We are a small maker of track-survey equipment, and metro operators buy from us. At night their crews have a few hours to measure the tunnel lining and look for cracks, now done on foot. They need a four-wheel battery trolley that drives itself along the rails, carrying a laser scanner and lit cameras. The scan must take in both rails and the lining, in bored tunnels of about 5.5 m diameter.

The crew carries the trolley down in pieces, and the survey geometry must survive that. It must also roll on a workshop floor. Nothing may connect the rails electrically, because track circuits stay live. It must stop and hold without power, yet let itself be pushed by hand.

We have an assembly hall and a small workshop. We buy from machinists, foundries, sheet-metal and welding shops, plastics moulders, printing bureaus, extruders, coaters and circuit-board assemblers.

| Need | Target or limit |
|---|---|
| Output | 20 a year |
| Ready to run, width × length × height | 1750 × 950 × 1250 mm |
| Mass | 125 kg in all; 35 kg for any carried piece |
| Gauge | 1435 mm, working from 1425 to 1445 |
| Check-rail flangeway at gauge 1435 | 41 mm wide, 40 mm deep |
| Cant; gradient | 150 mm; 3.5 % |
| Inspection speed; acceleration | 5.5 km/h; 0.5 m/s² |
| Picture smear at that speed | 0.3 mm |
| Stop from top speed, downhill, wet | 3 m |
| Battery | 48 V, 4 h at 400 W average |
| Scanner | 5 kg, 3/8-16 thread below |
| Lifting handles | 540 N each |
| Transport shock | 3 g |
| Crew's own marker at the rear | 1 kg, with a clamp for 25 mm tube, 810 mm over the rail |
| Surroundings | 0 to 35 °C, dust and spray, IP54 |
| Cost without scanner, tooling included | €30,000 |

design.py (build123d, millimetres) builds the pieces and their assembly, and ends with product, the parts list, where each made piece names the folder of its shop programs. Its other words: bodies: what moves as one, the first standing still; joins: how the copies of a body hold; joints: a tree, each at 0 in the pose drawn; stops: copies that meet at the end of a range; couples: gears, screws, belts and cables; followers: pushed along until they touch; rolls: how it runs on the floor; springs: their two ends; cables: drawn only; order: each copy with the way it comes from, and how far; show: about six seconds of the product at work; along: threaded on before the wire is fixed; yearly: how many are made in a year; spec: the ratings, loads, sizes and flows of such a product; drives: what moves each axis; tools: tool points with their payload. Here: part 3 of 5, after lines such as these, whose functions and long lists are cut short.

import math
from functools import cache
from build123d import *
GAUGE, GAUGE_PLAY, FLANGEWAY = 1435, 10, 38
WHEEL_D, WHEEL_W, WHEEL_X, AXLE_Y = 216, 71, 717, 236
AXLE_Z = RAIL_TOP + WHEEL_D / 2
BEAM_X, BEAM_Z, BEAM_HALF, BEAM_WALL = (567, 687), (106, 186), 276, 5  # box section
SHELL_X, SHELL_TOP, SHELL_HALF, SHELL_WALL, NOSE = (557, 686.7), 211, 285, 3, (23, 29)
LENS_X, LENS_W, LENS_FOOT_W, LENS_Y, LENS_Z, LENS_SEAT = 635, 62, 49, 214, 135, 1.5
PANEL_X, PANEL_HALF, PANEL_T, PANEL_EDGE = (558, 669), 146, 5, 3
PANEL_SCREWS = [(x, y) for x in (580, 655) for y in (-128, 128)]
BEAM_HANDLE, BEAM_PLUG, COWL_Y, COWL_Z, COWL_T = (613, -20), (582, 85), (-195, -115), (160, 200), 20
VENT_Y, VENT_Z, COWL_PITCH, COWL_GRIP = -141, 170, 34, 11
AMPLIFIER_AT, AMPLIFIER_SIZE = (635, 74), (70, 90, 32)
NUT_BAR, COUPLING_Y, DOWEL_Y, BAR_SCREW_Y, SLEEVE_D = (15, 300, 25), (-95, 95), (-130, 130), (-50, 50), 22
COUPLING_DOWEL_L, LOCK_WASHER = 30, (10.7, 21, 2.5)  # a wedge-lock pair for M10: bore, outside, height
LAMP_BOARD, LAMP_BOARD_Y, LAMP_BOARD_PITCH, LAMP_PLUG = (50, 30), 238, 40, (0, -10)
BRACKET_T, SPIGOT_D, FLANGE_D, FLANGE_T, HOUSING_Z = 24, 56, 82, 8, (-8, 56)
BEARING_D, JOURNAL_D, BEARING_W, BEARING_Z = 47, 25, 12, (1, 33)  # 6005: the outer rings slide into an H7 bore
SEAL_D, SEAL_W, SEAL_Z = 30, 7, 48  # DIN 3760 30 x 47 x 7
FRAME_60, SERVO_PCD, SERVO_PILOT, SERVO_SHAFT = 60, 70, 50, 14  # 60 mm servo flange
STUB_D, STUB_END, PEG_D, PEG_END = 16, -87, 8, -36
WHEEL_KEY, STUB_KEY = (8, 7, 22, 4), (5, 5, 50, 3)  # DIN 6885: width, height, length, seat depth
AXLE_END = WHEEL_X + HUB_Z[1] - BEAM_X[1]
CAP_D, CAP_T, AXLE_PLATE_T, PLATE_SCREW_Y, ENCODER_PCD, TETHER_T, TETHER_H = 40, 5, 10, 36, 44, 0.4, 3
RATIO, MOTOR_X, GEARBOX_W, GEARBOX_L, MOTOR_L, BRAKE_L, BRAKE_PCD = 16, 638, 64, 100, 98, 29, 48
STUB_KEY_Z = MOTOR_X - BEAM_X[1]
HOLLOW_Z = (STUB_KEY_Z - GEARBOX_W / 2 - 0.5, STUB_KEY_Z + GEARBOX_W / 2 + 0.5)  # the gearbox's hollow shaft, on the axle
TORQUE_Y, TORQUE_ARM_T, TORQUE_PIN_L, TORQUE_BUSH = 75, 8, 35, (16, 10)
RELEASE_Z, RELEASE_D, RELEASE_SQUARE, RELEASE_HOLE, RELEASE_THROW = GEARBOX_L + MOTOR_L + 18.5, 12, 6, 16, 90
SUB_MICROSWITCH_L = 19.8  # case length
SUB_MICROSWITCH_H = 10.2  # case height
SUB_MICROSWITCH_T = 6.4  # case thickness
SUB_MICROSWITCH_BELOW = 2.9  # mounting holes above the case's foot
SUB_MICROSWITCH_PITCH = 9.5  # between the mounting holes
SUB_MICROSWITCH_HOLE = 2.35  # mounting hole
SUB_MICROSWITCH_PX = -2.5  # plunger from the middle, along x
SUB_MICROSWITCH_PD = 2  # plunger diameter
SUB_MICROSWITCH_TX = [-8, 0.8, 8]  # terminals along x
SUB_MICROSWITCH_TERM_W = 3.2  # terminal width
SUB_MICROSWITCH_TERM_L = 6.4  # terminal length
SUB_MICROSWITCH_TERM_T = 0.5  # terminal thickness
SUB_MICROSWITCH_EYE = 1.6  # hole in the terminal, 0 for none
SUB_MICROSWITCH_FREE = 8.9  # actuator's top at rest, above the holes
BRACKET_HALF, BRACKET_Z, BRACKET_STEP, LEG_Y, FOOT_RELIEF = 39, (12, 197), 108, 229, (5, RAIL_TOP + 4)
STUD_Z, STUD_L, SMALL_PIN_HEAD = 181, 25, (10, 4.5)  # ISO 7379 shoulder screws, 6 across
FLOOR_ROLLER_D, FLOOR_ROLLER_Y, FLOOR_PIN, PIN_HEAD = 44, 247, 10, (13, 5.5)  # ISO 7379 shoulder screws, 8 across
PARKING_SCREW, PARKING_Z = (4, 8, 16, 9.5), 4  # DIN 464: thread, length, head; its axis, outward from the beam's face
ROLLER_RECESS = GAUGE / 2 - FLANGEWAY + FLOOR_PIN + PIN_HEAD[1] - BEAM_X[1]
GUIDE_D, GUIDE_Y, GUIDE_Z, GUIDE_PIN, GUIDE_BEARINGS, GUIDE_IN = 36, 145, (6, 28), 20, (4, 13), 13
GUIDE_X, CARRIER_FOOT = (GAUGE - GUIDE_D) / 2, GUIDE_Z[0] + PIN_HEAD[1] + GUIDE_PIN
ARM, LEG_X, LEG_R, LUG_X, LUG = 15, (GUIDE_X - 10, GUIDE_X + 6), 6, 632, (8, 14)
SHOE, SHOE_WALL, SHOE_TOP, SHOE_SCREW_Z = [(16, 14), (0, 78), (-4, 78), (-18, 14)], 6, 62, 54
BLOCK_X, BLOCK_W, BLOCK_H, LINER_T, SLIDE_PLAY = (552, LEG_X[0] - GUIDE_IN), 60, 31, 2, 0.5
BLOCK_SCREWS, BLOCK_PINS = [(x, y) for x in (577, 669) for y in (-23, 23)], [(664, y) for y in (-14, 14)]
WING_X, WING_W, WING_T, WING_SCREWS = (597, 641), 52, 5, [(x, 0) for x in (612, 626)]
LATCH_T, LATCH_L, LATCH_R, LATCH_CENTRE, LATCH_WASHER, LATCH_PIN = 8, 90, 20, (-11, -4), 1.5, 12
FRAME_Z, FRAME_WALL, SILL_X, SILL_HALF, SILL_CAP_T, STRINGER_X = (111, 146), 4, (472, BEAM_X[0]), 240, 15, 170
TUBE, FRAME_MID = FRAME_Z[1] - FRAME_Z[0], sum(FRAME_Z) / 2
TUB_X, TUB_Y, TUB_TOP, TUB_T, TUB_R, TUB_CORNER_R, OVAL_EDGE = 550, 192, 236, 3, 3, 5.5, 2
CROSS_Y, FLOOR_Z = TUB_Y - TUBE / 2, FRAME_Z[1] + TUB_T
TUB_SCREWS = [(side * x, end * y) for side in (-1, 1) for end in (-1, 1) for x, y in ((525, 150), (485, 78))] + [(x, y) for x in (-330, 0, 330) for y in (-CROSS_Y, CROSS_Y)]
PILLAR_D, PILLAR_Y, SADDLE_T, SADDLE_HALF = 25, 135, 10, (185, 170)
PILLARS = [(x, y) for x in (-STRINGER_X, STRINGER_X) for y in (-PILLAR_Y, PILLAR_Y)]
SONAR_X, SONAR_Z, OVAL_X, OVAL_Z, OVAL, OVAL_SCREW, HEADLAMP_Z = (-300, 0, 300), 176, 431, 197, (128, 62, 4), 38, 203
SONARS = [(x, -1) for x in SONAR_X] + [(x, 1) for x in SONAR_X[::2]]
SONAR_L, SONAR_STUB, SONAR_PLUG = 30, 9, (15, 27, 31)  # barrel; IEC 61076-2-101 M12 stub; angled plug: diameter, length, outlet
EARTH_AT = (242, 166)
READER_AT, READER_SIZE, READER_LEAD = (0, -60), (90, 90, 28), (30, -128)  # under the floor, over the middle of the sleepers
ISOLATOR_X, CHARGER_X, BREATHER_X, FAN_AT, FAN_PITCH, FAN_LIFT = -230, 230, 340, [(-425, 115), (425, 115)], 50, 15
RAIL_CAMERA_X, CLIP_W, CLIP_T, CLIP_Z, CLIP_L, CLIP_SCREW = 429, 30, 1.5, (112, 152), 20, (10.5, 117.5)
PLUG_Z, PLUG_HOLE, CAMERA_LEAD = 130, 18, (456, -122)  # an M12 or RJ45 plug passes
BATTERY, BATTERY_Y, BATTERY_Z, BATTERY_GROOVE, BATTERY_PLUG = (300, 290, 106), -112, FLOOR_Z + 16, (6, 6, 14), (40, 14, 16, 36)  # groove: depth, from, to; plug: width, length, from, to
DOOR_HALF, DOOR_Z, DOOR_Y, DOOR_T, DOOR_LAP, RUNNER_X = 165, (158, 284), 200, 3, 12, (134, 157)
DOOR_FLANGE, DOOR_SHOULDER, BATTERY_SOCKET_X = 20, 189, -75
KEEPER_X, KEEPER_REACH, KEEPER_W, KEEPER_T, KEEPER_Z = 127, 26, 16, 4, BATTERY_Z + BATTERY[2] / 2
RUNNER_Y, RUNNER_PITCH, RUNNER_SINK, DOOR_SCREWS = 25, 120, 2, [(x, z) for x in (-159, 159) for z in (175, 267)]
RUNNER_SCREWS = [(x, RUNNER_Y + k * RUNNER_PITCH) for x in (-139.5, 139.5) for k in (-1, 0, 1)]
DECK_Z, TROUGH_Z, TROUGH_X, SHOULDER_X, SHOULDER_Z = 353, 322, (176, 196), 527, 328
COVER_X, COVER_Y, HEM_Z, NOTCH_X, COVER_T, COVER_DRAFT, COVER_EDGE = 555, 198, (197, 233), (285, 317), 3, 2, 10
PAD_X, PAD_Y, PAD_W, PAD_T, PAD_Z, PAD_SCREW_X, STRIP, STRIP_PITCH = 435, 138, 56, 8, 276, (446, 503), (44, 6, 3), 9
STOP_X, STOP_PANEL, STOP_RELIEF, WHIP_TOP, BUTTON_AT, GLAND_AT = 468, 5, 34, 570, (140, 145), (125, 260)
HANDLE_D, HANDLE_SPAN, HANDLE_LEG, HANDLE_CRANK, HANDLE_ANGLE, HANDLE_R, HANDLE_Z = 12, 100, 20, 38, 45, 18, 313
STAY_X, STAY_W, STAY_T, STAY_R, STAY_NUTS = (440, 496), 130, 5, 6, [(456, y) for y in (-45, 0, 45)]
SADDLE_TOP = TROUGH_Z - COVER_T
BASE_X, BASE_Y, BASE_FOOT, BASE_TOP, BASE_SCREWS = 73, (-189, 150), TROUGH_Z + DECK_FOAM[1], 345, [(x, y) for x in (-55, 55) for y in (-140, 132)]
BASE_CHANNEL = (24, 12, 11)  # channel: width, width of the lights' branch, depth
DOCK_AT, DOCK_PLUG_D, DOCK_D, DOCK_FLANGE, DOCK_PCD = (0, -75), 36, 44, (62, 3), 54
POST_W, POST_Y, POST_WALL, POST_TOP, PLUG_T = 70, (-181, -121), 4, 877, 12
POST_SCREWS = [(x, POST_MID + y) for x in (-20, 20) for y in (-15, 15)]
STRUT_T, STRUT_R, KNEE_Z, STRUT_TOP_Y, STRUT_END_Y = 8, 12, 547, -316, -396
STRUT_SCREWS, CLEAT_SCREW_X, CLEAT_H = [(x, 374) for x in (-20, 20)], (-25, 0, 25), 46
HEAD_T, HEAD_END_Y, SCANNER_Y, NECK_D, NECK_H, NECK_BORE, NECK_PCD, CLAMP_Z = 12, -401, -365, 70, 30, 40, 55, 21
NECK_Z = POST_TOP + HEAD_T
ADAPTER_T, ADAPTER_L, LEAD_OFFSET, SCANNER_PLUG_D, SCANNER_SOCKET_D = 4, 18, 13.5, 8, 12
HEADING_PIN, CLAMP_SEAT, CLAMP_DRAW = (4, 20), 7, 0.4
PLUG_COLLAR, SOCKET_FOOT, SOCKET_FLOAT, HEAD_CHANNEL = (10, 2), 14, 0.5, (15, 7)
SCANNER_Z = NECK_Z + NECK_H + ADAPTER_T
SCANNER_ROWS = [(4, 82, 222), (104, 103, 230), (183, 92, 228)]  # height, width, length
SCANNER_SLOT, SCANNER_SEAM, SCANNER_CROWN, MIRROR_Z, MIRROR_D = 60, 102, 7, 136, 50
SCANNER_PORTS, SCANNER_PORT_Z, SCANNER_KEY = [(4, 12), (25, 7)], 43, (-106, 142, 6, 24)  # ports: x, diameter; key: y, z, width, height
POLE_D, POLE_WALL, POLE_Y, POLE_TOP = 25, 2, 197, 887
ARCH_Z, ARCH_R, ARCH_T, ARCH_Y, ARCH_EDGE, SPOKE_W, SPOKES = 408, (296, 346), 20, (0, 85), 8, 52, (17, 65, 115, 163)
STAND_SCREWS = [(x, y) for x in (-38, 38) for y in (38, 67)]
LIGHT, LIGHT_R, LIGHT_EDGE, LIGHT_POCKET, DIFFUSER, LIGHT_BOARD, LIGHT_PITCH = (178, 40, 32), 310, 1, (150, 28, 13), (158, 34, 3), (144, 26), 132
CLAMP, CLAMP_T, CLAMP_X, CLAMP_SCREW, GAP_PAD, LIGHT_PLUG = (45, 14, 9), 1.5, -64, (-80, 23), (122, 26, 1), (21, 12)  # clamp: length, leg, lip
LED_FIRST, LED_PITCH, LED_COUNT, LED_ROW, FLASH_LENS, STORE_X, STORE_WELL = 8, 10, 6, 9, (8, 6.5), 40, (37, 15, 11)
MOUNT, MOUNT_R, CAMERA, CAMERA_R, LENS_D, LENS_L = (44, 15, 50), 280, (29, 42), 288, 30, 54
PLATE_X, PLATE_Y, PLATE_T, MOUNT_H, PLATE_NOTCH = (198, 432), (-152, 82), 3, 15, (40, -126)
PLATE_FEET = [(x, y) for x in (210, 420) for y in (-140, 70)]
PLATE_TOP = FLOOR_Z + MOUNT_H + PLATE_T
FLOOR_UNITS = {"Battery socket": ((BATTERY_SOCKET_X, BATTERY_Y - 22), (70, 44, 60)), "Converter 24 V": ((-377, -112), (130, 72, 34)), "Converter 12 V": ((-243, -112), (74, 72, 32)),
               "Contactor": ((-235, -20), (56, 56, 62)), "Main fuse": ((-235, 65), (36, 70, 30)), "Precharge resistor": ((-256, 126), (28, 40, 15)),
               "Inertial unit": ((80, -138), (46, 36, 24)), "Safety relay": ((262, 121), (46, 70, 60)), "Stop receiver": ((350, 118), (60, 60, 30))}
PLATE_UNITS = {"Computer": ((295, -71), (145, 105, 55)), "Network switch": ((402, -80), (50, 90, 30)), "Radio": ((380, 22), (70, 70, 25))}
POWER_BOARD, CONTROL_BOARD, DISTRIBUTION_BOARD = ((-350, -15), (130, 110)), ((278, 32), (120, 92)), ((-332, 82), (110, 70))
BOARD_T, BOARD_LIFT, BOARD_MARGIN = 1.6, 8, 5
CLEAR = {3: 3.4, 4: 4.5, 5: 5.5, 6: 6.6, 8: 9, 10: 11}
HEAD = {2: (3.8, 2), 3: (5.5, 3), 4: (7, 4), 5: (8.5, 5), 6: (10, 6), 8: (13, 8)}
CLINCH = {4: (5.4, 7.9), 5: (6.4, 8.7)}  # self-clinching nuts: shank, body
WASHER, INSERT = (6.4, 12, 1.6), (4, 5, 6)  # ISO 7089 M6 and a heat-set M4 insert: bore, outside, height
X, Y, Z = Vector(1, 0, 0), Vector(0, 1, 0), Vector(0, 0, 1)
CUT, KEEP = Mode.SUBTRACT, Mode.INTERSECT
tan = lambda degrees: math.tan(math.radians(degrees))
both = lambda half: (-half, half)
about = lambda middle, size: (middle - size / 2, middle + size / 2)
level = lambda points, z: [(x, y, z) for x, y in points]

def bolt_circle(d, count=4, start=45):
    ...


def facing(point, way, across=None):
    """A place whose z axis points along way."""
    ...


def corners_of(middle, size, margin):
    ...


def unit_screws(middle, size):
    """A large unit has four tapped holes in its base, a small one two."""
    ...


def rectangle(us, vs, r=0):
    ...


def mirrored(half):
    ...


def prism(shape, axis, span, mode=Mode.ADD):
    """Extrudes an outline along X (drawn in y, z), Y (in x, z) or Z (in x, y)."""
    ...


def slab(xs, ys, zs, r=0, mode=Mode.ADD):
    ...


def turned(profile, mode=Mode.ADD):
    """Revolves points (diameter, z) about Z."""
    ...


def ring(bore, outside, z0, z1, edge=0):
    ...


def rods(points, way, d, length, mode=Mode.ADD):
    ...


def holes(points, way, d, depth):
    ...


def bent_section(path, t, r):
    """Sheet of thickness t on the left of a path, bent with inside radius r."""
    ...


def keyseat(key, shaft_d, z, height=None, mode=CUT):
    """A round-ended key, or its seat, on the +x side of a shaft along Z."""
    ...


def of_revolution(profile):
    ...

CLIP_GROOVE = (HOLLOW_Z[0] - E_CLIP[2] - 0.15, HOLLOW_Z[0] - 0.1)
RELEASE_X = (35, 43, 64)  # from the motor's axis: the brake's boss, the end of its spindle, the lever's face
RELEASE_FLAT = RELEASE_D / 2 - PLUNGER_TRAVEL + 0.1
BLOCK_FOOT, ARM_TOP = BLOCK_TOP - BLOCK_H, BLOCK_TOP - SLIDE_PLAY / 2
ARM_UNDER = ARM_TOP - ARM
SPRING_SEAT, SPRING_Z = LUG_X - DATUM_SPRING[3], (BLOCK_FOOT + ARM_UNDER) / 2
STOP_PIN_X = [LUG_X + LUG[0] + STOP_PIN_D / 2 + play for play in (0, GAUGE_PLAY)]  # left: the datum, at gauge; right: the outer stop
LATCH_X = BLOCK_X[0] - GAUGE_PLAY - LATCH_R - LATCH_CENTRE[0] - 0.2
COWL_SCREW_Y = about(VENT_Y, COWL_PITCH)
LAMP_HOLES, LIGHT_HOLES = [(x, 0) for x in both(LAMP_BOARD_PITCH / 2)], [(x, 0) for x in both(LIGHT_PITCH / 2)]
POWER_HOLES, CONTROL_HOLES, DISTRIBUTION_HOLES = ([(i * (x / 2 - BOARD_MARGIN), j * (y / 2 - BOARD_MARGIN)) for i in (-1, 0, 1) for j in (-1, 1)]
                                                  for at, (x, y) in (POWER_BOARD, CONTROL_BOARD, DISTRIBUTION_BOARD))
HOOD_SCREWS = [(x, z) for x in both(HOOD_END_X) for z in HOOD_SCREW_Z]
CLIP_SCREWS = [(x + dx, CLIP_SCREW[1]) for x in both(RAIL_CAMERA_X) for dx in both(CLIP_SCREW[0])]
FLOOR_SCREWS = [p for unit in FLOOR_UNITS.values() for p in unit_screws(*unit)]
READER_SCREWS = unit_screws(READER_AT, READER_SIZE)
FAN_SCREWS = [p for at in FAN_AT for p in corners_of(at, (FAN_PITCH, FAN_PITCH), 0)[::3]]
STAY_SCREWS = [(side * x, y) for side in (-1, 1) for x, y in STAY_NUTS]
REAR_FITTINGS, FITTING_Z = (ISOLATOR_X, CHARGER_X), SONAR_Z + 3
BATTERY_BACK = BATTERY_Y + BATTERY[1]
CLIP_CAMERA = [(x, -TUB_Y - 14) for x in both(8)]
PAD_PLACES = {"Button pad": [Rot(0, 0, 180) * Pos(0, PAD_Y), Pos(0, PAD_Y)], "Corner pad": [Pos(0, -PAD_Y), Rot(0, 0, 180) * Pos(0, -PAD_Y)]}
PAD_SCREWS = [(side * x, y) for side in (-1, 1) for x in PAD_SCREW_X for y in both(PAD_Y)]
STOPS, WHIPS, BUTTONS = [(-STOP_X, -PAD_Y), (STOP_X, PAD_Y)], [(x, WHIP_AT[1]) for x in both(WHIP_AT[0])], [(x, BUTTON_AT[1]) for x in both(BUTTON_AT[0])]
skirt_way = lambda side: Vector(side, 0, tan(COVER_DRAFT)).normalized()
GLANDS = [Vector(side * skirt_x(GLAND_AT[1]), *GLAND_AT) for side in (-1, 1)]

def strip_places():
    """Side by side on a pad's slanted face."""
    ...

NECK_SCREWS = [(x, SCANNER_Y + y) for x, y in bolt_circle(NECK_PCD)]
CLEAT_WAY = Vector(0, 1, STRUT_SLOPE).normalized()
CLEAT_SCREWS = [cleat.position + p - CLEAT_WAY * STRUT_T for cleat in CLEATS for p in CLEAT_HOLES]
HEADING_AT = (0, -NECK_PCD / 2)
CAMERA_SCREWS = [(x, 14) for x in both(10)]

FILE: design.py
def make_shaft_seal():
    return of_revolution([(BEARING_D, 0), (BEARING_D, SEAL_W), (SEAL_D + 1, SEAL_W), (SEAL_D, 3), (SEAL_D + 1, 1.5), (SEAL_D + 5, 1.5), (SEAL_D + 5, 5), (BEARING_D - 4, 5), (BEARING_D - 4, 0)])


def make_circlip(bore, outside, t):
    with BuildPart() as part:
        turned(ring(bore, outside, 0, t))
        slab((0, outside), both(2), (0, t), mode=CUT)
    return part.part


def make_key(key, shaft_d):
    with BuildPart() as part:
        keyseat(key, shaft_d, 0, mode=Mode.ADD)
    return part.part


# The drive train lies along z, with the axle along x through the origin.
MOTOR_END = GEARBOX_L + MOTOR_L
BRAKE_END, HUB_SCREW_Z = MOTOR_END + BRAKE_L, GEARBOX_L - 22
GEARBOX_HOLES = [(-GEARBOX_W / 2, u, v) for u, v in bolt_circle(SERVO_PCD)]
BRAKE_HOLES, SENSOR_HOLES, SENSOR_GRIP = bolt_circle(BRAKE_PCD, 3, 90), bolt_circle(32, 2, 0), (0, 4, BRAKE_END + 8)
SWITCH_Z = RELEASE_Z + RELEASE_FLAT + SUB_MICROSWITCH_FREE
SWITCH_SEAT = facing((RELEASE_X[0], SUB_MICROSWITCH_PX, SWITCH_Z), X, -Y)
SWITCH_HOLES = [(RELEASE_X[0], SUB_MICROSWITCH_PX + y, SWITCH_Z) for y in both(SUB_MICROSWITCH_PITCH / 2)]


def make_gearbox_housing():
    square = both(FRAME_60 / 2)
    with BuildPart() as part:
        prism(rectangle(square, square, 3), "X", both(GEARBOX_W / 2))
        rods([(0, 0, FRAME_60 / 2)], Z, FRAME_60 - 2, GEARBOX_L - FRAME_60 / 2)
        slab(square, square, (GEARBOX_L - 16, GEARBOX_L), 4)
        holes([(-GEARBOX_W / 2, 0, 0)], X, 30.2, GEARBOX_W)
        holes([(-17.1, 0, 0)], X, 50, 30)
        holes([(0, 0, 0)], Z, 24, 26.1)
        holes([(0, 0, 0)], Z, 12.2, GEARBOX_L)
        holes([(0, 0, HUB_SCREW_Z)], -X, 6, FRAME_60)
        holes([(0, 0, GEARBOX_L)], -Z, 28, 36)
        holes([(0, 0, GEARBOX_L)], -Z, SERVO_PILOT + 0.05, 4)
        holes(GEARBOX_HOLES, X, 5, 14)
        holes(level(bolt_circle(SERVO_PCD), GEARBOX_L), -Z, 5, 14)
    return part.part


def make_gearbox_input():
    with BuildPart() as part:
        turned([(0, 16), (16, 16), (22, 24), (22, 26), (12, 26), (12, GEARBOX_L - 35), (26, GEARBOX_L - 35), (26, GEARBOX_L - 6), (SERVO_SHAFT, GEARBOX_L - 6), (SERVO_SHAFT, GEARBOX_L - 32), (0, GEARBOX_L - 32)])
        slab((0, SERVO_SHAFT / 2 + 2.3), both(2.5), (GEARBOX_L - 32, GEARBOX_L), mode=CUT)
        holes([(0, 0, HUB_SCREW_Z)], -X, 4, 13)
    return part.part


def make_gearbox_output():
    """Hollow shaft, keyed to DIN 6885; in the axle's own frame."""
    span, middle = HOLLOW_Z, STUB_KEY_Z
    with BuildPart() as part:
        turned([(STUB_D, span[0]), (30, span[0]), (30, span[1]), (STUB_D + 2, span[1]), (STUB_D, span[1] - 1)])
        turned([(28, middle - 17), (48, middle - 17), (48, middle - 11.3), (32, middle - 8.3), (28, middle - 8.3)])  # bevel wheel
        turned(ring(28, 44, middle + 12.3, middle + 12.8))
        slab((0, STUB_D / 2 + 2.3), both(STUB_KEY[0] / 2), span, mode=CUT)
    return part.part


def make_motor_stator():
    square = both(FRAME_60 / 2)
    with BuildPart() as part:
        slab(square, square, (GEARBOX_L, MOTOR_END), 4)
        for x, y in bolt_circle(SERVO_PCD):
            slab(about(1.15 * x, 20), about(1.15 * y, 20), (GEARBOX_L + 8, MOTOR_END), 5, CUT)
        rods([(0, 0, GEARBOX_L)], -Z, SERVO_PILOT, 3)
        holes([(0, 0, GEARBOX_L - 3)], Z, 15.1, MOTOR_L + 3)
        holes([(0, 0, GEARBOX_L + 14)], Z, 31, MOTOR_L - 28)
        holes(level(bolt_circle(SERVO_PCD), GEARBOX_L), Z, CLEAR[5], 8)
        holes(level(BRAKE_HOLES, MOTOR_END), -Z, 3, 10)
    return part.part


def make_motor_rotor():
    nose, tail = GEARBOX_L - 30, BRAKE_END + 14
    with BuildPart() as part:
        turned([(0, nose), (SERVO_SHAFT, nose), (SERVO_SHAFT, GEARBOX_L - 3), (15, GEARBOX_L - 3), (15, GEARBOX_L + 14.5), (30, GEARBOX_L + 14.5), (30, MOTOR_END - 14.5),
                (15, MOTOR_END - 14.5), (15, MOTOR_END - 1), (8, MOTOR_END - 1), (8, tail), (0, tail)])
        keyseat((5, 5, 20, 3), SERVO_SHAFT, nose + 12, mode=Mode.ADD)
        keyseat((2, 2, 8, 1.2), 8, MOTOR_END + 5, mode=Mode.ADD)
    return part.part


def make_brake_magnet():
    with BuildPart() as part:
        turned(ring(16, 56, MOTOR_END + 8.15, BRAKE_END))
        turned(ring(22, 27, MOTOR_END + 8.15, BRAKE_END - 8), CUT)  # seat of the springs
        rods(level(BRAKE_HOLES, MOTOR_END), Z, 5.5, 9)
        holes(level(BRAKE_HOLES, MOTOR_END), Z, 3.2, BRAKE_L)
        holes(level(SENSOR_HOLES, BRAKE_END), -Z, 3, 8)
        rods([(25, 0, RELEASE_Z)], X, 18, RELEASE_X[0] - 25)
        prism(rectangle(about(SUB_MICROSWITCH_PX, SUB_MICROSWITCH_PITCH + 6), (BRAKE_END - 5, SWITCH_Z + 3), 1), "X", (25, RELEASE_X[0]))  # pad for the release switch
        holes(SWITCH_HOLES, -X, 2, 8)
        holes([(22, 0, RELEASE_Z)], X, 8.1, RELEASE_X[0])
        slab((RELEASE_X[0] - 4, RELEASE_X[0]), (-1, 10), (RELEASE_Z - 10, RELEASE_Z + 1), mode=CUT)  # a quarter turn for the cam's lug
    return part.part


def make_brake_cam():
    """The hand release: a quarter turn lifts the armature, and there it stays. Along z, with its lug on +x."""
    boss, spindle, face = RELEASE_X
    with BuildPart() as part:
        turned(ring(0, 8, 22, boss))
        slab((0, 7.5), both(1), (boss - 3.8, boss))
        slab(both(RELEASE_SQUARE / 2), both(RELEASE_SQUARE / 2), (boss, spindle))
        holes([(0, 0, spindle)], -Z, 3, 11)
    return part.part


def make_sub_microswitch_case():
    top = SUB_MICROSWITCH_H - SUB_MICROSWITCH_BELOW
    with BuildPart() as case:
        with Locations((0, top - SUB_MICROSWITCH_H / 2, SUB_MICROSWITCH_T / 2)):
            Box(SUB_MICROSWITCH_L, SUB_MICROSWITCH_H, SUB_MICROSWITCH_T)
        chamfer(case.edges().filter_by(Axis.Z), 0.4)
        with Locations((-SUB_MICROSWITCH_PITCH / 2, 0, SUB_MICROSWITCH_T / 2), (SUB_MICROSWITCH_PITCH / 2, 0, SUB_MICROSWITCH_T / 2)):
            Cylinder(SUB_MICROSWITCH_HOLE / 2, SUB_MICROSWITCH_T, mode=Mode.SUBTRACT)
        with Locations(Location((SUB_MICROSWITCH_PX, top - 1, SUB_MICROSWITCH_T / 2), (90, 0, 0))):
            Cylinder(SUB_MICROSWITCH_PD / 2 + 0.05, 2.4, mode=Mode.SUBTRACT)  # the plunger's guide
        with BuildSketch(Plane.XY.offset(SUB_MICROSWITCH_T - 1.2)):
            with Locations((0, top - SUB_MICROSWITCH_H / 2)):
                Rectangle(SUB_MICROSWITCH_L, SUB_MICROSWITCH_H)
                Rectangle(SUB_MICROSWITCH_L - 0.4, SUB_MICROSWITCH_H - 0.4, mode=Mode.SUBTRACT)
        extrude(amount=0.15, mode=Mode.SUBTRACT)  # joint of case and cover
    return case.part


def make_sub_microswitch_plunger():
    foot = SUB_MICROSWITCH_H - SUB_MICROSWITCH_BELOW - 1.2
    with BuildPart() as plunger:
        with Locations(Location((SUB_MICROSWITCH_PX, (SUB_MICROSWITCH_FREE + foot) / 2, SUB_MICROSWITCH_T / 2), (90, 0, 0))):
            Cylinder(SUB_MICROSWITCH_PD / 2, SUB_MICROSWITCH_FREE - foot)
        fillet(plunger.edges().group_by(Axis.Y)[-1], SUB_MICROSWITCH_PD / 5)
    return plunger.part


def make_sub_microswitch_terminals():
    with BuildPart() as tabs:
        with Locations(*[(x, -SUB_MICROSWITCH_BELOW - SUB_MICROSWITCH_TERM_L / 2, SUB_MICROSWITCH_T / 2) for x in SUB_MICROSWITCH_TX]):
            Box(SUB_MICROSWITCH_TERM_T, SUB_MICROSWITCH_TERM_L, SUB_MICROSWITCH_TERM_W)
        if SUB_MICROSWITCH_EYE:
            with Locations(*[Location((x, -SUB_MICROSWITCH_BELOW - SUB_MICROSWITCH_TERM_L + 2.2, SUB_MICROSWITCH_T / 2), (0, 90, 0)) for x in SUB_MICROSWITCH_TX]):
                Cylinder(SUB_MICROSWITCH_EYE / 2, 2, mode=Mode.SUBTRACT)
    return tabs.part


def make_brake_armature():
    with BuildPart() as part:
        turned(ring(16, 56, MOTOR_END + 5, MOTOR_END + 8))
        holes(level(BRAKE_HOLES, MOTOR_END), Z, 5.7, BRAKE_L)
    return part.part

def make_brake_disc():
    with BuildPart() as part:
        turned([(8, MOTOR_END), (40, MOTOR_END), (40, MOTOR_END + 5), (14, MOTOR_END + 5), (14, MOTOR_END + 10), (8, MOTOR_END + 10)])
        slab((0, 5), both(1), (MOTOR_END, BRAKE_END), mode=CUT)
    return part.part


def make_motor_encoder():
    with BuildPart() as part:
        turned([(16, BRAKE_END), (40, BRAKE_END), (40, BRAKE_END + 20), (0, BRAKE_END + 20), (0, BRAKE_END + 16), (16, BRAKE_END + 16)])
        holes(level(SENSOR_HOLES, BRAKE_END), Z, 3.2, 20)
        holes([SENSOR_GRIP], Y, 5, 20)  # for the key
    return part.part


def make_motor_encoder_hub():
    with BuildPart() as part:
        turned(ring(8, 15, BRAKE_END + 2, BRAKE_END + 14))
        holes([(0, 0, SENSOR_GRIP[2])], Y, 3, 8)
    return part.part


ENCODER_GRIP = (PEG_D / 2 - 0.02, 0, 12)  # where the hub's set screw bears


def make_distance_encoder():
    """Rides on the axle's peg; only its tether touches the axle plate."""
    with BuildPart() as part:
        turned([(15.2, TETHER_H), (36, TETHER_H), (36, 28), (0, 28), (0, 25), (15.2, 25)])
        holes([ENCODER_GRIP], X, 5, 18)  # for the key
    return part.part


def make_encoder_tether():
    foot, riser, top = ENCODER_PCD / 2 + 4, 18.2, TETHER_H - TETHER_T
    with BuildPart() as part:
        prism(bent_section([(-foot, 0), (-riser, 0), (-riser, top), (riser, top), (riser, 0), (foot, 0)], TETHER_T, TETHER_T), "Y", both(12))
        holes([(0, 0, 0)], Z, 17, TETHER_H)
        holes(level(bolt_circle(ENCODER_PCD, 2, 0), 0), Z, CLEAR[3], TETHER_H)
    return part.part


def make_distance_encoder_hub():
    with BuildPart() as part:
        turned(ring(PEG_D, 15, 0, 24))
        holes([(0, 0, ENCODER_GRIP[2])], X, 3, 8)
    return part.part


def make_unit(size):
    """A cased unit that is screwed on from below."""
    with BuildPart() as part:
        slab(both(size[0] / 2), both(size[1] / 2), (0, size[2]), 4)
        chamfer(part.edges().group_by(Axis.Z)[-1], 1.5)
        if size[0] in (130, 74, 145):  # converters and computer are finned
            for y in range(-int(size[1] / 2) + 20, int(size[1] / 2) - 19, 8):
                slab(both(size[0]), about(y, 5), (size[2] - 8, size[2]), mode=CUT)
        holes(level(unit_screws((0, 0), size), 0), Z, 4, 10)
    return part.part


def battery_plug(origin, play=0, mode=Mode.ADD):
    """The battery's contacts, over a point of its front's lower edge."""
    (width, length, low, high), (x, y, z) = BATTERY_PLUG, origin
    prism(rectangle(about(x, width + 2 * play), (z + low - play, z + high + play), 4), "Y", (y - length - play, y), mode)


KEEPER_HOLES = [(x, BATTERY[1], KEEPER_Z - BATTERY_Z) for x in both(KEEPER_X)]


def make_battery():
    (width, length, height), (deep, low, high), handle = BATTERY, BATTERY_GROOVE, DOOR_Y - BATTERY_Y
    with BuildPart() as part:
        slab(both(width / 2), (0, length), (0, height), 4)
        chamfer(part.edges().group_by(Axis.Z)[-1], 1.5)
        for side in SIDES:
            slab(sorted((side * width, side * (width / 2 - deep))), (0, length), (low, high), mode=CUT)
        battery_plug((BATTERY_SOCKET_X, 0, 0))
        slab(both(65), (length - 10, handle), about(height / 2, 14), 6)
        slab(both(55), (length, handle - 6), (0, height), 3, CUT)
        holes(KEEPER_HOLES, -Y, 5, 10)
    return part.part


def make_battery_socket():
    size = FLOOR_UNITS["Battery socket"][1]
    with BuildPart() as part:
        add(make_unit(size))
        battery_plug((0, size[1] / 2, BATTERY_Z - FLOOR_Z), 0.5, CUT)
    return part.part


def make_dock_plug():
    """Under the base plate; its origin is on the flange's upper face."""
    (flange, t), nose = DOCK_FLANGE, SADDLE_TOP - SADDLE_T - BASE_FOOT - 2
    with BuildPart() as part:
        turned([(0, nose), (DOCK_PLUG_D - 3, nose), (DOCK_PLUG_D, nose + 1.5), (DOCK_PLUG_D, -t), (flange, -t), (flange, 0), (DOCK_PLUG_D, 0), (DOCK_PLUG_D, BASE_CHANNEL[2] - 1), (0, BASE_CHANNEL[2] - 1)])
        holes(level(bolt_circle(DOCK_PCD, 2, 0), 0), -Z, CLEAR[3], t)
    return part.part


def make_dock_socket():
    """Under the saddle; its origin is on the flange's upper face."""
    (flange, t), bore = DOCK_FLANGE, DOCK_PLUG_D + 0.4
    with BuildPart() as part:
        turned([(0, -26), (DOCK_D, -26), (DOCK_D, -t), (flange, -t), (flange, 0), (DOCK_D, 0), (DOCK_D, SADDLE_T), (bore + 3, SADDLE_T), (bore, SADDLE_T - 1.5), (bore, -2.5), (0, -2.5)])
        holes(level(bolt_circle(DOCK_PCD, 2, 0), 0), -Z, CLEAR[3], t)
    return part.part


def make_scanner_plug():
    """Through the adapter, from the scanner's contacts to the socket in the neck; its collar is shut in under the scanner. Its origin is on the adapter's top."""
    with BuildPart() as part:
        turned(ring(0, SCANNER_PLUG_D, -ADAPTER_T - ADAPTER_L - 8, 6, 0.5))
        turned(ring(0, PLUG_COLLAR[0], -PLUG_COLLAR[1], 0))
    return part.part


def make_scanner_socket():
    """Floats in the mast's head: its square foot lies in the channel, on the strut. Its leads leave that foot sideways."""
    top, bore = NECK_H - ADAPTER_L - 0.5, SCANNER_PLUG_D + 0.3
    with BuildPart() as part:
        turned([(0, -HEAD_T), (SCANNER_SOCKET_D, -HEAD_T), (SCANNER_SOCKET_D, top), (bore + 1.4, top), (bore, top - 0.7), (bore, top - 8), (0, top - 8)])
        slab(both(SOCKET_FOOT / 2), both(SOCKET_FOOT / 2), (-HEAD_T, HEAD_CHANNEL[1] - HEAD_T - 0.2), 3)
    return part.part


def make_ultrasonic_sensor():
    with BuildPart() as part:
        add(make_panel_part(*PANEL_PARTS["Ultrasonic sensor"]))
        rods([(0, 0, -SONAR_L)], -Z, 12, SONAR_STUB)
    return part.part


def make_sensor_plug():
    """Its coupling nut screws on to the sensor's stub; its lead leaves upward."""
    d, length, outlet = SONAR_PLUG
    with BuildPart() as part:
        turned(ring(0, d, -SONAR_L - length, -SONAR_L - 0.5, 0.5))
        rods([(0, 0, d / 2 - SONAR_L - length)], Y, 11, outlet)
        holes([(0, 0, -SONAR_L)], -Z, 12, SONAR_STUB + 0.5)
    return part.part


def make_camera_plug():
    """Its nose is in the rail camera, its body lies in the front tube."""
    return of_revolution([(0, -9), (12, -9), (12, 0), (15, 0), (15, 26), (10, 40), (0, 40)])


def make_whip():
    length = WHIP_TOP - DECK_Z
    return of_revolution([(0, 20), (9, 20), (9, 34), (7.5, 40), (6, 0.75 * length), (3, length), (0, length)])


def make_antenna_base():
    with BuildPart() as part:
        add(make_panel_part(*PANEL_PARTS["Antenna base"]))
        with BuildSketch(Plane.XY.offset(3)):
            RegularPolygon(7, 6, major_radius=False)
        extrude(amount=7)
    return part.part


def make_fan():
    with BuildPart() as part:
        slab(both(30), both(30), (0, 25), 4)
        turned(ring(26, 57, 0, 25), CUT)
        with PolarLocations(0, 4):
            Box(59, 3, 3, align=(Align.CENTER, Align.CENTER, Align.MIN))
        with Locations((0, 0, 14)), PolarLocations(19, 7):
            Box(16, 1.5, 20, rotation=(40, 0, 0))
        holes(level(corners_of((0, 0), (FAN_PITCH, FAN_PITCH), 0), 0), Z, CLEAR[4], 25)
    return part.part


def make_panel_part(thread, depth, head):
    """A threaded barrel behind the panel, and a head given as (diameter, height) in front of it."""
    return of_revolution([(0, -depth), (thread, -depth), (thread, 0), *head])


def make_panel_nut(thread, across, pitch):
    with BuildPart() as part:
        with BuildSketch():
            RegularPolygon(across / 2, 6, major_radius=False)
            Circle(thread / 2, mode=CUT)
        extrude(amount=4 * pitch)
    return part.part


def make_gland():
    return of_revolution([(8.2, -12), (18, -12), (18, 0), (24, 0), (24, 3), (19, 3), (19, 10), (14, 14), (8.2, 14)])


def make_grommet(bore, hole, flange, wall):
    return of_revolution([(bore, -1.5), (flange, -1.5), (flange, 0), (hole, 0), (hole, wall), (flange, wall), (hole, wall + 1.5), (bore, wall + 1.5)])


def make_clinch_nut(m):
    shank, body = CLINCH[m]
    return of_revolution([(m, -0.9), (shank, -0.9), (shank, 0), (body, 0), (body, 2), (m, 2)])


def make_buffer_plate():
    return of_revolution([(4, 0), (14.4, 0), (14.4, 1.5), (6.2, 1.5), (6.2, 5), (0, 5), (0, 4), (4, 4)])


def make_buffer_rubber():
    return of_revolution([(6.2, 1.5), (15, 1.5), (15, MOUNT_H - 1.5), (6.2, MOUNT_H - 1.5), (6.2, MOUNT_H - 5), (0, MOUNT_H - 5), (0, 5), (6.2, 5)])


def make_pole_plug():
    """Three ribs, drawn as they lie in the tube."""
    rib, core = POLE_D - 2 * POLE_WALL + 0.08, POLE_D - 2 * POLE_WALL - 3
    ribs = [point for z in (-12, -8, -4) for point in ((core, z), (rib, z + 1.5), (rib, z + 2.5), (core, z + 2.5))]
    return of_revolution([(0, -12), *ribs, (core, 0), (POLE_D, 0), (POLE_D, 3, 1), (0, 3)])


def make_gap_pad():
    with BuildPart() as part:
        slab(both(GAP_PAD[0] / 2), both(GAP_PAD[1] / 2), (0, GAP_PAD[2]))
        slab(both(LIGHT_PLUG[0] / 2), both(LIGHT_PLUG[1] / 2), (0, GAP_PAD[2]), 4.3, CUT)
        for x in both(STORE_X):
            slab(about(x, STORE_WELL[0]), both(STORE_WELL[1] / 2), (0, GAP_PAD[2]), 3.3, CUT)
    return part.part


def make_flash_lens():
    """One cell over each LED of a string; the cells' cones are left out"""
    with BuildPart() as part:
        slab(both(LED_COUNT * LED_PITCH / 2), both(FLASH_LENS[0] / 2), (0, FLASH_LENS[1]), 1)
        with GridLocations(LED_PITCH, 0, LED_COUNT, 1):
            Cylinder(2.8, 3.5, align=(Align.CENTER, Align.CENTER, Align.MIN), mode=CUT)
    return part.part


def make_beam_plug():
    with BuildPart() as part:
        slab(both(14), both(13), (0, 24), 3)
        chamfer(part.edges().group_by(Axis.Z)[-1], 2)
        rods([(0, 0, 0)], -Z, 18, 16)
    return part.part


RAIL_CAMERA_BACK = -TUB_Y - CLIP_T - 2


def make_rail_camera():
    back, top = RAIL_CAMERA_BACK, CLIP_Z[1] - CLIP_T
    with BuildPart() as part:
        prism(rectangle(both(14.5), (top - 29, top), 3), "Y", (back - 30, back))
        rods([(0, back - 30, top - 14.5)], -Y, 22, 10)
        holes([(0, back - 40, top - 14.5)], Y, 16, 2)
        holes([(0, back, PLUG_Z)], -Y, 12, 10)  # M12 socket
        holes(level(CLIP_CAMERA, top), -Z, 3, 6)
    return part.part


def make_lining_camera():
    """On its mount's frame: a 29 mm machine-vision camera with a C-mount lens."""
    middle, foot = MOUNT[1] + CAMERA[0] / 2, CAMERA_R - MOUNT_R
    with BuildPart() as part:
        slab(both(CAMERA[0] / 2), about(middle, CAMERA[0]), (foot, foot + CAMERA[1]), 2)
        for d, z0, z1 in ((26, 0, LENS_L), (LENS_D - 1, 4, 12), (LENS_D - 1, 16, 24), (LENS_D, 30, LENS_L)):
            rods([(0, middle, foot + CAMERA[1] + z0)], Z, d, z1 - z0)
        holes([(0, middle, foot + CAMERA[1] + LENS_L)], -Z, 24, 3)
        holes([(x, MOUNT[1], z) for x, z in CAMERA_SCREWS], Y, 3, 7)
    return part.part


def make_scanner_base():
    with BuildPart() as part:
        turned([(0, 0), (66, 0), (66, 3.5), (40, 3.5), (40, 24), (0, 24)])
        holes([(0, 0, 0)], Z, 9.525, 12)
        holes([(*HEADING_AT, 0)], Z, HEADING_PIN[0] + 0.05, 3.5)
        holes([(0, LEAD_OFFSET, 0)], Z, SCANNER_PLUG_D + 0.2, 7)
    return part.part


def scanner_form(inset):
    with BuildPart(mode=Mode.PRIVATE) as part:
        for z, width, length in SCANNER_ROWS:
            with BuildSketch(Plane.XY.offset(z)):
                RectangleRounded(width - 2 * inset, length - 2 * inset, 8)
        loft()
    return part.part


def scanner_crown(inset):
    """The head from its end: top and foot are arched."""
    (foot, *_), (top, *_), half = SCANNER_ROWS[0], SCANNER_ROWS[-1], SCANNER_ROWS[1][1] / 2 + 1
    with BuildSketch(mode=Mode.PRIVATE) as shape:
        with BuildLine():
            for z, sag in ((foot + inset + 0.1, SCANNER_CROWN), (top - inset - 0.1, -SCANNER_CROWN)):
                ThreePointArc((-half, z + sag), (0, z), (half, z + sag))
            for x in both(half):
                Line((x, foot + inset + 0.1 + SCANNER_CROWN), (x, top - inset - 0.1 - SCANNER_CROWN))
        make_face()
    return shape.sketch


def make_scanner_head():
    top, front, (key_y, key_z, key_w, key_h) = SCANNER_ROWS[-1][0] + 5, -SCANNER_ROWS[1][2] / 2, SCANNER_KEY
    with BuildPart(mode=Mode.PRIVATE) as core:
        add(scanner_form(0.8))
        prism(scanner_crown(0.8), "Y", both(-front), KEEP)
    with BuildPart(mode=Mode.PRIVATE) as seams:  # round the two end covers
        for y in both(SCANNER_SEAM):
            slab(both(60), about(y, 1), (0, top))
        add(core.part, mode=CUT)
    with BuildPart(mode=Mode.PRIVATE) as slot:
        prism([(-60, 26), (-44, 26), (0, 96, 4), (44, 26), (60, 26), (60, top), (-60, top)], "Y", both(SCANNER_SLOT))
        prism(rectangle(both(SCANNER_SLOT / 2), (27, 2 * top), 8), "X", both(60), KEEP)
    with BuildPart() as part:
        add(scanner_form(0))
        prism(scanner_crown(0), "Y", both(1 - front), KEEP)
        add([seams.part, slot.part], mode=CUT)
        prism(rectangle(about(key_y, key_w), about(key_z, key_h), 2.5), "X", (-SCANNER_ROWS[1][1] / 2, 0))
        for x, d in SCANNER_PORTS:
            holes([(x, front, SCANNER_PORT_Z)], Y, d, 3.5)
        holes([(0, 0, 0)], Z, 40.2, 24.5)
        holes([(0, SCANNER_SLOT / 2, MIRROR_Z)], Y, 20.2, 20.5)
        holes([(0, -SCANNER_SLOT / 2, MIRROR_Z)], -Y, 44, 2)  # the laser's window
    return part.part


def make_scanner_mirror():
    face = SCANNER_SLOT / 2
    with BuildPart() as part:
        rods([(0, face + 20, MIRROR_Z)], -Y, 20, 21)
        rods([(0, face - 0.5, MIRROR_Z)], -Y, MIRROR_D, MIRROR_D + 5)
        split(bisect_by=Plane((0, 0, MIRROR_Z), z_dir=(0, 1, -1)))
    return part.part


def make_clamp_screw():
    """M6 wing screw with a 90 degree point, whose apex is at the origin."""
    with BuildPart() as part:
        turned([(0, 0.75), (1.5, 0.75), (6, 3), (6, 21), (13, 21), (13, 31), (0, 31)])
        prism(mirrored([(6, 23), (14, 29, 3), (14, 43, 4), (4, 43, 2), (3, 31)]), "Y", both(3))
    return part.part


# Where the copies go. Corners count front left, front right, rear left, rear right; sides left, right.
SIDES = (-1, 1)
CORNERS = [(side, end) for end in (-1, 1) for side in SIDES]
half_turn = lambda side: Rot(0, 0, 0 if side > 0 else 180)
axles = [facing((side * BEAM_X[1], end * AXLE_Y, AXLE_Z), side * X, side * Y) for side, end in CORNERS]
wheels = [a * Pos(0, 0, WHEEL_X - BEAM_X[1]) for a in axles]
drives = [facing((side * MOTOR_X, -AXLE_Y, AXLE_Z), Y, side * X) for side in SIDES]
TORQUE_X = MOTOR_X - (GEARBOX_W + TORQUE_ARM_T) / 2
torque_arms = [facing((side * TORQUE_X - TORQUE_ARM_T / 2, -AXLE_Y, AXLE_Z), X, Y) for side in SIDES]
torque_pins = [facing((side * (BEAM_X[0] + BEAM_WALL), -TORQUE_Y, FRAME_MID), side * X) for side in SIDES]
e_clips = [facing((side * (BEAM_X[1] + CLIP_GROOVE[0] + 0.025), -AXLE_Y, AXLE_Z), side * X, Y) for side in SIDES]
brake_cams, releases = ([facing((side * MOTOR_X, RELEASE_Z - AXLE_Y, AXLE_Z), side * X, way * Y) for side, way in zip(SIDES, ways)] for ways in ((-1, -1), SIDES))
axle_plates = [facing((side * (BEAM_X[1] - BEAM_WALL), end * AXLE_Y, AXLE_Z), -side * X, -end * Y) for side, end in CORNERS]
odometers = [p * Pos(0, 0, AXLE_PLATE_T) * half_turn(-1) for p in axle_plates[2:]]
floor_rollers = [facing((side * (BEAM_X[1] + ROLLER_RECESS), end * FLOOR_ROLLER_Y, FLOOR_ROLLER_D / 2), -side * X) for side, end in CORNERS]
parking_screws = [facing((side * (BEAM_X[1] + PARKING_Z), end * (FLOOR_ROLLER_Y + FLOOR_ROLLER_D / 2 + 1 + PARKING_SCREW[1]), FLOOR_ROLLER_D / 2), end * Y) for side, end in CORNERS]  # backed off, 1 mm clear of the rollers
guide_blocks = [Pos(0, end * GUIDE_Y) * half_turn(side) for side, end in CORNERS]
guide_carriers = [Pos(GAUGE_PLAY * (side > 0), 0) * block for (side, end), block in zip(CORNERS, guide_blocks)]  # the right pair stands at its outer stop
guide_rollers = [c * facing((GUIDE_X, 0, CARRIER_FOOT), -Z) for c in guide_carriers]
guide_bearings = [r * Pos(0, 0, z) for r in guide_rollers for z in GUIDE_BEARINGS]
stop_pins = [block * facing((STOP_PIN_X[side > 0], -BLOCK_W / 2, SPRING_Z), Y) for (side, end), block in zip(CORNERS, guide_blocks)]
latch_pins = [c * facing((LATCH_X, 0, ARM_UNDER), -Z, X) for c in guide_carriers[1::2]]
latches = [p * Pos(0, 0, LATCH_WASHER + LATCH_T / 2) * Rot(90 - 90 * end, 0, 0) * Pos(0, 0, -LATCH_T / 2) for p, end in zip(latch_pins, SIDES)]  # both levers point to the middle
noses = [Pos(side * LENS_X, 0) * Rot(0, 0, 90 + 90 * end) * Pos(-LENS_X, 0) for side, end in CORNERS]
lamp_boards = [Pos(side * LENS_X, end * LAMP_BOARD_Y, BEAM_Z[1] + BOARD_LIFT) * half_turn(end) for side, end in CORNERS]
beam_handles = [Pos(side * BEAM_HANDLE[0], BEAM_HANDLE[1], SHELL_TOP + PANEL_T) * half_turn(side) for side in SIDES]
body_handles = [facing((side * STAY_X[1], 0, HANDLE_Z), side * X, Z) for side in SIDES]
beam_plugs = [Pos(side * BEAM_PLUG[0], BEAM_PLUG[1], SHELL_TOP + PANEL_T) * half_turn(side) for side in SIDES]
vents = [facing((side * BEAM_X[1], VENT_Y, VENT_Z), side * X, side * Y) for side in SIDES]
studs = [facing((side * (BEAM_X[1] + BRACKET_T / 2), end * (AXLE_Y - BRACKET_HALF), STUD_Z), -end * Y) for side, end in CORNERS]
switches = [drive * SWITCH_SEAT for drive in drives]
on_wall = lambda x, end, z: facing((x, end * TUB_Y, z), end * Y, -end * X)
sonars = [on_wall(x, end, SONAR_Z) for x, end in SONARS]
ovals = [on_wall(side * OVAL_X, end, OVAL_Z) for side, end in CORNERS]
headlamps = [o * Pos(0, HEADLAMP_Z - OVAL_Z, OVAL[2]) for o in ovals]
rear_fittings, breather = [on_wall(x, 1, FITTING_Z) for x in REAR_FITTINGS], on_wall(BREATHER_X, 1, FITTING_Z)
tub_corners = [Pos(side * TUB_X, end * TUB_Y) * Rot(0, 0, end * (90 - 45 * side) - 45) for side, end in CORNERS]
lips = [facing((0, end * COVER_Y, HEM_Z[0]), (0, end, tan(COVER_DRAFT)), -end * X) for end in SIDES]
keepers = [facing((side * KEEPER_X, BATTERY_BACK, KEEPER_Z), Y, side * X) for side in SIDES]
fans = [Pos(x, y, FLOOR_Z + FAN_LIFT) for x, y in FAN_AT]
dock_plug, dock_socket = Pos(*DOCK_AT, BASE_FOOT), Pos(*DOCK_AT, SADDLE_TOP - SADDLE_T)
glands = [facing(g, skirt_way(side), Y) for side, g in zip(SIDES, GLANDS)]
stops, buttons, whips = ([Pos(x, y, z) for x, y in points] for points, z in ((STOPS, DECK_Z + PAD_T), (BUTTONS, TROUGH_Z), (WHIPS, DECK_Z)))
behind = lambda places, t: [p * Pos(0, 0, -t) * Rot(180, 0, 0) for p in places]
buffers = [Pos(x, y, FLOOR_Z) for x, y in PLATE_FEET]
pads = PAD_PLACES["Button pad"] + PAD_PLACES["Corner pad"]
strips = [pad * place for pad in pads for place in strip_places()]
boards = [Pos(*POWER_BOARD[0], FLOOR_Z + BOARD_LIFT), Pos(*CONTROL_BOARD[0], PLATE_TOP + BOARD_LIFT), Pos(*DISTRIBUTION_BOARD[0], FLOOR_Z + BOARD_LIFT)]
arches = [facing((0, y + ARCH_T, ARCH_Z), -Y, X) for y in ARCH_Y]
hub_caps = [facing((0, ARCH_Y[0], ARCH_Z), -Y, X), facing((0, ARCH_Y[1] + ARCH_T, ARCH_Z), Y, X)]
on_spoke = lambda angle, y, r: Pos(0, y, ARCH_Z) * Rot(0, 90 - angle, 0) * Pos(0, 0, r)
lights = [on_spoke(angle, ARCH_Y[0], LIGHT_R) for angle in SPOKES]
light_floors = [p * Pos(0, -LIGHT[1] / 2, LIGHT[2] - LIGHT_POCKET[2]) for p in lights]
flash_lenses = [p * Pos(side * (LED_FIRST + (LED_COUNT - 1) * LED_PITCH / 2), end * LED_ROW, GAP_PAD[2] + BOARD_T) for p in light_floors for side, end in CORNERS]
cameras = [on_spoke(angle, ARCH_Y[1] + ARCH_T, MOUNT_R) for angle in SPOKES]
scanner, neck = Pos(0, SCANNER_Y, SCANNER_Z), Pos(0, SCANNER_Y, NECK_Z)
unit_at = {name: Pos(*at, z) for units, z in ((FLOOR_UNITS, FLOOR_Z), (PLATE_UNITS, PLATE_TOP)) for name, (at, size) in units.items()}
UNIT_SIZE = {name: size for name, (at, size) in {**FLOOR_UNITS, **PLATE_UNITS}.items()} | {"Servo drive": AMPLIFIER_SIZE, "Tag reader": READER_SIZE}


def heads(points, way, places=(Pos(),)):
    """Screws with their heads at these points of each place; way is the side that they come from."""
    return [place * facing(p, way) for place in places for p in points]


def on_beams(points, way):
    return [facing((side * x, y, z), (side * way.X, way.Y, way.Z)) for side in SIDES for x, y, z in points]


# Every machine screw goes in with medium threadlocker, but for those that are undone for transport: the base screws, and the coupling bolts, which have wedge-lock washers.
SCREWS = {
    "Housing screw": ("ISO4762 M6x45", heads(level(bolt_circle(SERVO_PCD), BRACKET_T + FLANGE_T), Z, axles)),
    "Wheel screw": ("ISO7380 M8x20", heads([(0, 0, AXLE_END + CAP_T)], Z, axles)),  # the key carries the torque
    "Axle plate screw": ("ISO10642 M4x12", heads([(PLATE_SCREW_Y, 0, -BEAM_WALL)], -Z, axle_plates)),
    "Torque arm screw": ("ISO4762 M5x16", heads([(x - TORQUE_ARM_T, y, z) for x, y, z in GEARBOX_HOLES], -X, drives)),
    "Release screw": ("ISO4762 M3x30", heads([(0, 0, RELEASE_X[2])], Z, releases)),
    "Switch screw": ("ISO4762 M2x12", heads([(x + SUB_MICROSWITCH_T, y, z) for x, y, z in SWITCH_HOLES], X, drives)),
    "Motor screw": ("ISO4762 M5x16", heads(level(bolt_circle(SERVO_PCD), GEARBOX_L + 8), Z, drives)),
    "Input hub screw": ("ISO4026 M4x5", heads([(-SERVO_SHAFT / 2 - 5, 0, HUB_SCREW_Z)], -X, drives)),
    "Brake screw": ("ISO4762 M3x35", heads(level(BRAKE_HOLES, BRAKE_END), Z, drives)),
    "Motor encoder screw": ("ISO4762 M3x25", heads(level(SENSOR_HOLES, BRAKE_END + 20), Z, drives)),
    "Motor hub screw": ("ISO4026 M3x3", heads([Vector(SENSOR_GRIP) + 3 * Y], Y, drives)),
    "Distance encoder screw": ("ISO7380 M3x6", heads(level(bolt_circle(ENCODER_PCD, 2, 0), TETHER_T), Z, odometers)),
    "Encoder hub screw": ("ISO4026 M3x3", heads([Vector(ENCODER_GRIP) + 3 * X], X, odometers)),
    "Guide block screw": ("ISO4762 M5x40", heads(level(BLOCK_SCREWS, BLOCK_FOOT - LINER_T), -Z, guide_blocks)),
    "Wing screw": ("ISO10642 M5x12", heads(level(WING_SCREWS, ARM_TOP), Z, guide_carriers)),
    "Shoe screw": ("ISO7380 M5x16", heads([(LEG_X[0] - SHOE_WALL, 0, SHOE_SCREW_Z)], -X, guide_carriers)),
    "Nut bar screw": ("ISO10642 M4x12", on_beams([(BEAM_X[0], y, FRAME_MID) for y in BAR_SCREW_Y], -X)),
    "Servo drive screw": ("ISO7380 M4x10", on_beams(level(unit_screws(AMPLIFIER_AT, AMPLIFIER_SIZE), BEAM_Z[0]), -Z)),
    "Cowl screw": ("ISO4762 M4x16", on_beams([(BEAM_X[1] + COWL_GRIP, y, VENT_Z) for y in COWL_SCREW_Y], X)),
    "Reader screw": ("ISO7380 M4x10", heads(level(READER_SCREWS, FLOOR_Z), Z)),
    "Earth screw": ("ISO7380 M4x8", heads([(EARTH_AT[0], -TUB_Y, EARTH_AT[1])], -Y)),
    "Lamp board screw": ("ISO4762 M3x14", heads(level(LAMP_HOLES, BOARD_T), Z, lamp_boards)),
    "Panel screw": ("ISO10642 M5x35", on_beams(level(PANEL_SCREWS, SHELL_TOP + PANEL_T), Z)),
    "Beam handle screw": ("ISO4762 M6x20", heads([(0, y, -PANEL_T - WASHER[2]) for y in both(HANDLE_SPAN / 2)], -Z, beam_handles)),
    "Body handle screw": ("ISO4762 M6x20", heads([(0, y, -STAY_T - WASHER[2]) for y in both(HANDLE_SPAN / 2)], -Z, body_handles)),
    "Coupling screw": ("ISO4017 M10x120", on_beams([(SILL_X[0] - 1 - LOCK_WASHER[2], y, FRAME_MID) for y in COUPLING_Y], -X)),
    "Tub screw": ("ISO7380 M4x8", heads(level(TUB_SCREWS, FLOOR_Z), Z)),
    "Pillar screw": ("ISO4762 M8x20", heads(level(PILLARS, FRAME_Z[1] - FRAME_WALL), -Z)),
    "Saddle screw": ("ISO10642 M8x25", heads(level(PILLARS, SADDLE_TOP), Z)),
    "Floor screw": ("ISO7380 M4x10", heads(level(FLOOR_SCREWS, FRAME_Z[1]), -Z)),
    "Runner screw": ("ISO10642 M4x20", heads(level(RUNNER_SCREWS, BATTERY_Z - RUNNER_SINK), Z)),
    "Dock screw": ("ISO7380 M3x10", heads(level(bolt_circle(DOCK_PCD, 2, 0), -DOCK_FLANGE[1]), -Z, (dock_plug, dock_socket))),
    "Plate unit screw": ("ISO7380 M4x10", heads(level([p for unit in PLATE_UNITS.values() for p in unit_screws(*unit)], PLATE_TOP - PLATE_T), -Z)),
    "Upper mount screw": ("ISO7380 M4x6", heads(level(PLATE_FEET, PLATE_TOP), Z)),

    "Lower mount screw": ("ISO7380 M4x6", heads(level(PLATE_FEET, FRAME_Z[1]), -Z)),
    "Board screw": ("ISO4762 M3x14", [p for board, points in zip(boards, (POWER_HOLES, CONTROL_HOLES, DISTRIBUTION_HOLES)) for p in heads(level(points, BOARD_T), Z, [board])]),
    "Fan screw": ("ISO4762 M4x45", heads(level(FAN_SCREWS, FLOOR_Z + FAN_LIFT + 25), Z)),
    "Lamp plate screw": ("ISO10642 M4x10", heads([(x, 0, OVAL[2]) for x in both(OVAL_SCREW)], Z, ovals)),
    "Hood screw": ("ISO4762 M4x16", heads([(x, -TUB_Y - 12, z) for x, z in HOOD_SCREWS], -Y)),
    "Clip screw": ("ISO7380 M4x6", heads([(x, -TUB_Y - CLIP_T, z) for x, z in CLIP_SCREWS], -Y)),
    "Rail camera screw": ("ISO7380 M3x6", heads(level(CLIP_CAMERA, CLIP_Z[1]), Z, [Pos(x, 0) for x in both(RAIL_CAMERA_X)])),
    "Pad screw": ("TAPPING 2.9x9.5", heads(level(PAD_SCREWS, DECK_Z - COVER_T), -Z)),
    "Stay screw": ("ISO4762 M5x12", heads(level(STAY_SCREWS, FRAME_Z[1]), -Z)),
    "Base screw": ("ISO4762 M8x35", heads(level(BASE_SCREWS, BASE_TOP), Z)),
    "Post screw": ("ISO4762 M6x25", heads(level(POST_SCREWS, BASE_FOOT + HEAD[6][1] + 0.5), -Z)),
    "Stand screw": ("ISO4762 M8x25", heads(level(STAND_SCREWS, BASE_FOOT + HEAD[8][1] + 0.5), -Z)),
    "Head screw": ("ISO10642 M6x25", heads(level(POST_SCREWS, NECK_Z), Z)),
    "Strut screw": ("ISO10642 M4x12", heads([(x, POST_Y[0] - STRUT_T, z) for x, z in STRUT_SCREWS], -Y)),
    "Cleat screw": ("ISO10642 M4x16", heads(CLEAT_SCREWS, -CLEAT_WAY)),
    "Neck screw": ("ISO7380 M5x30", heads(level(NECK_SCREWS, POST_TOP - STRUT_T), -Z)),
    "Pole screw": ("ISO4026 M6x12", heads([(0, POLE_Y + POLE_D / 2 + 12, BASE_TOP - 10)], Y)),
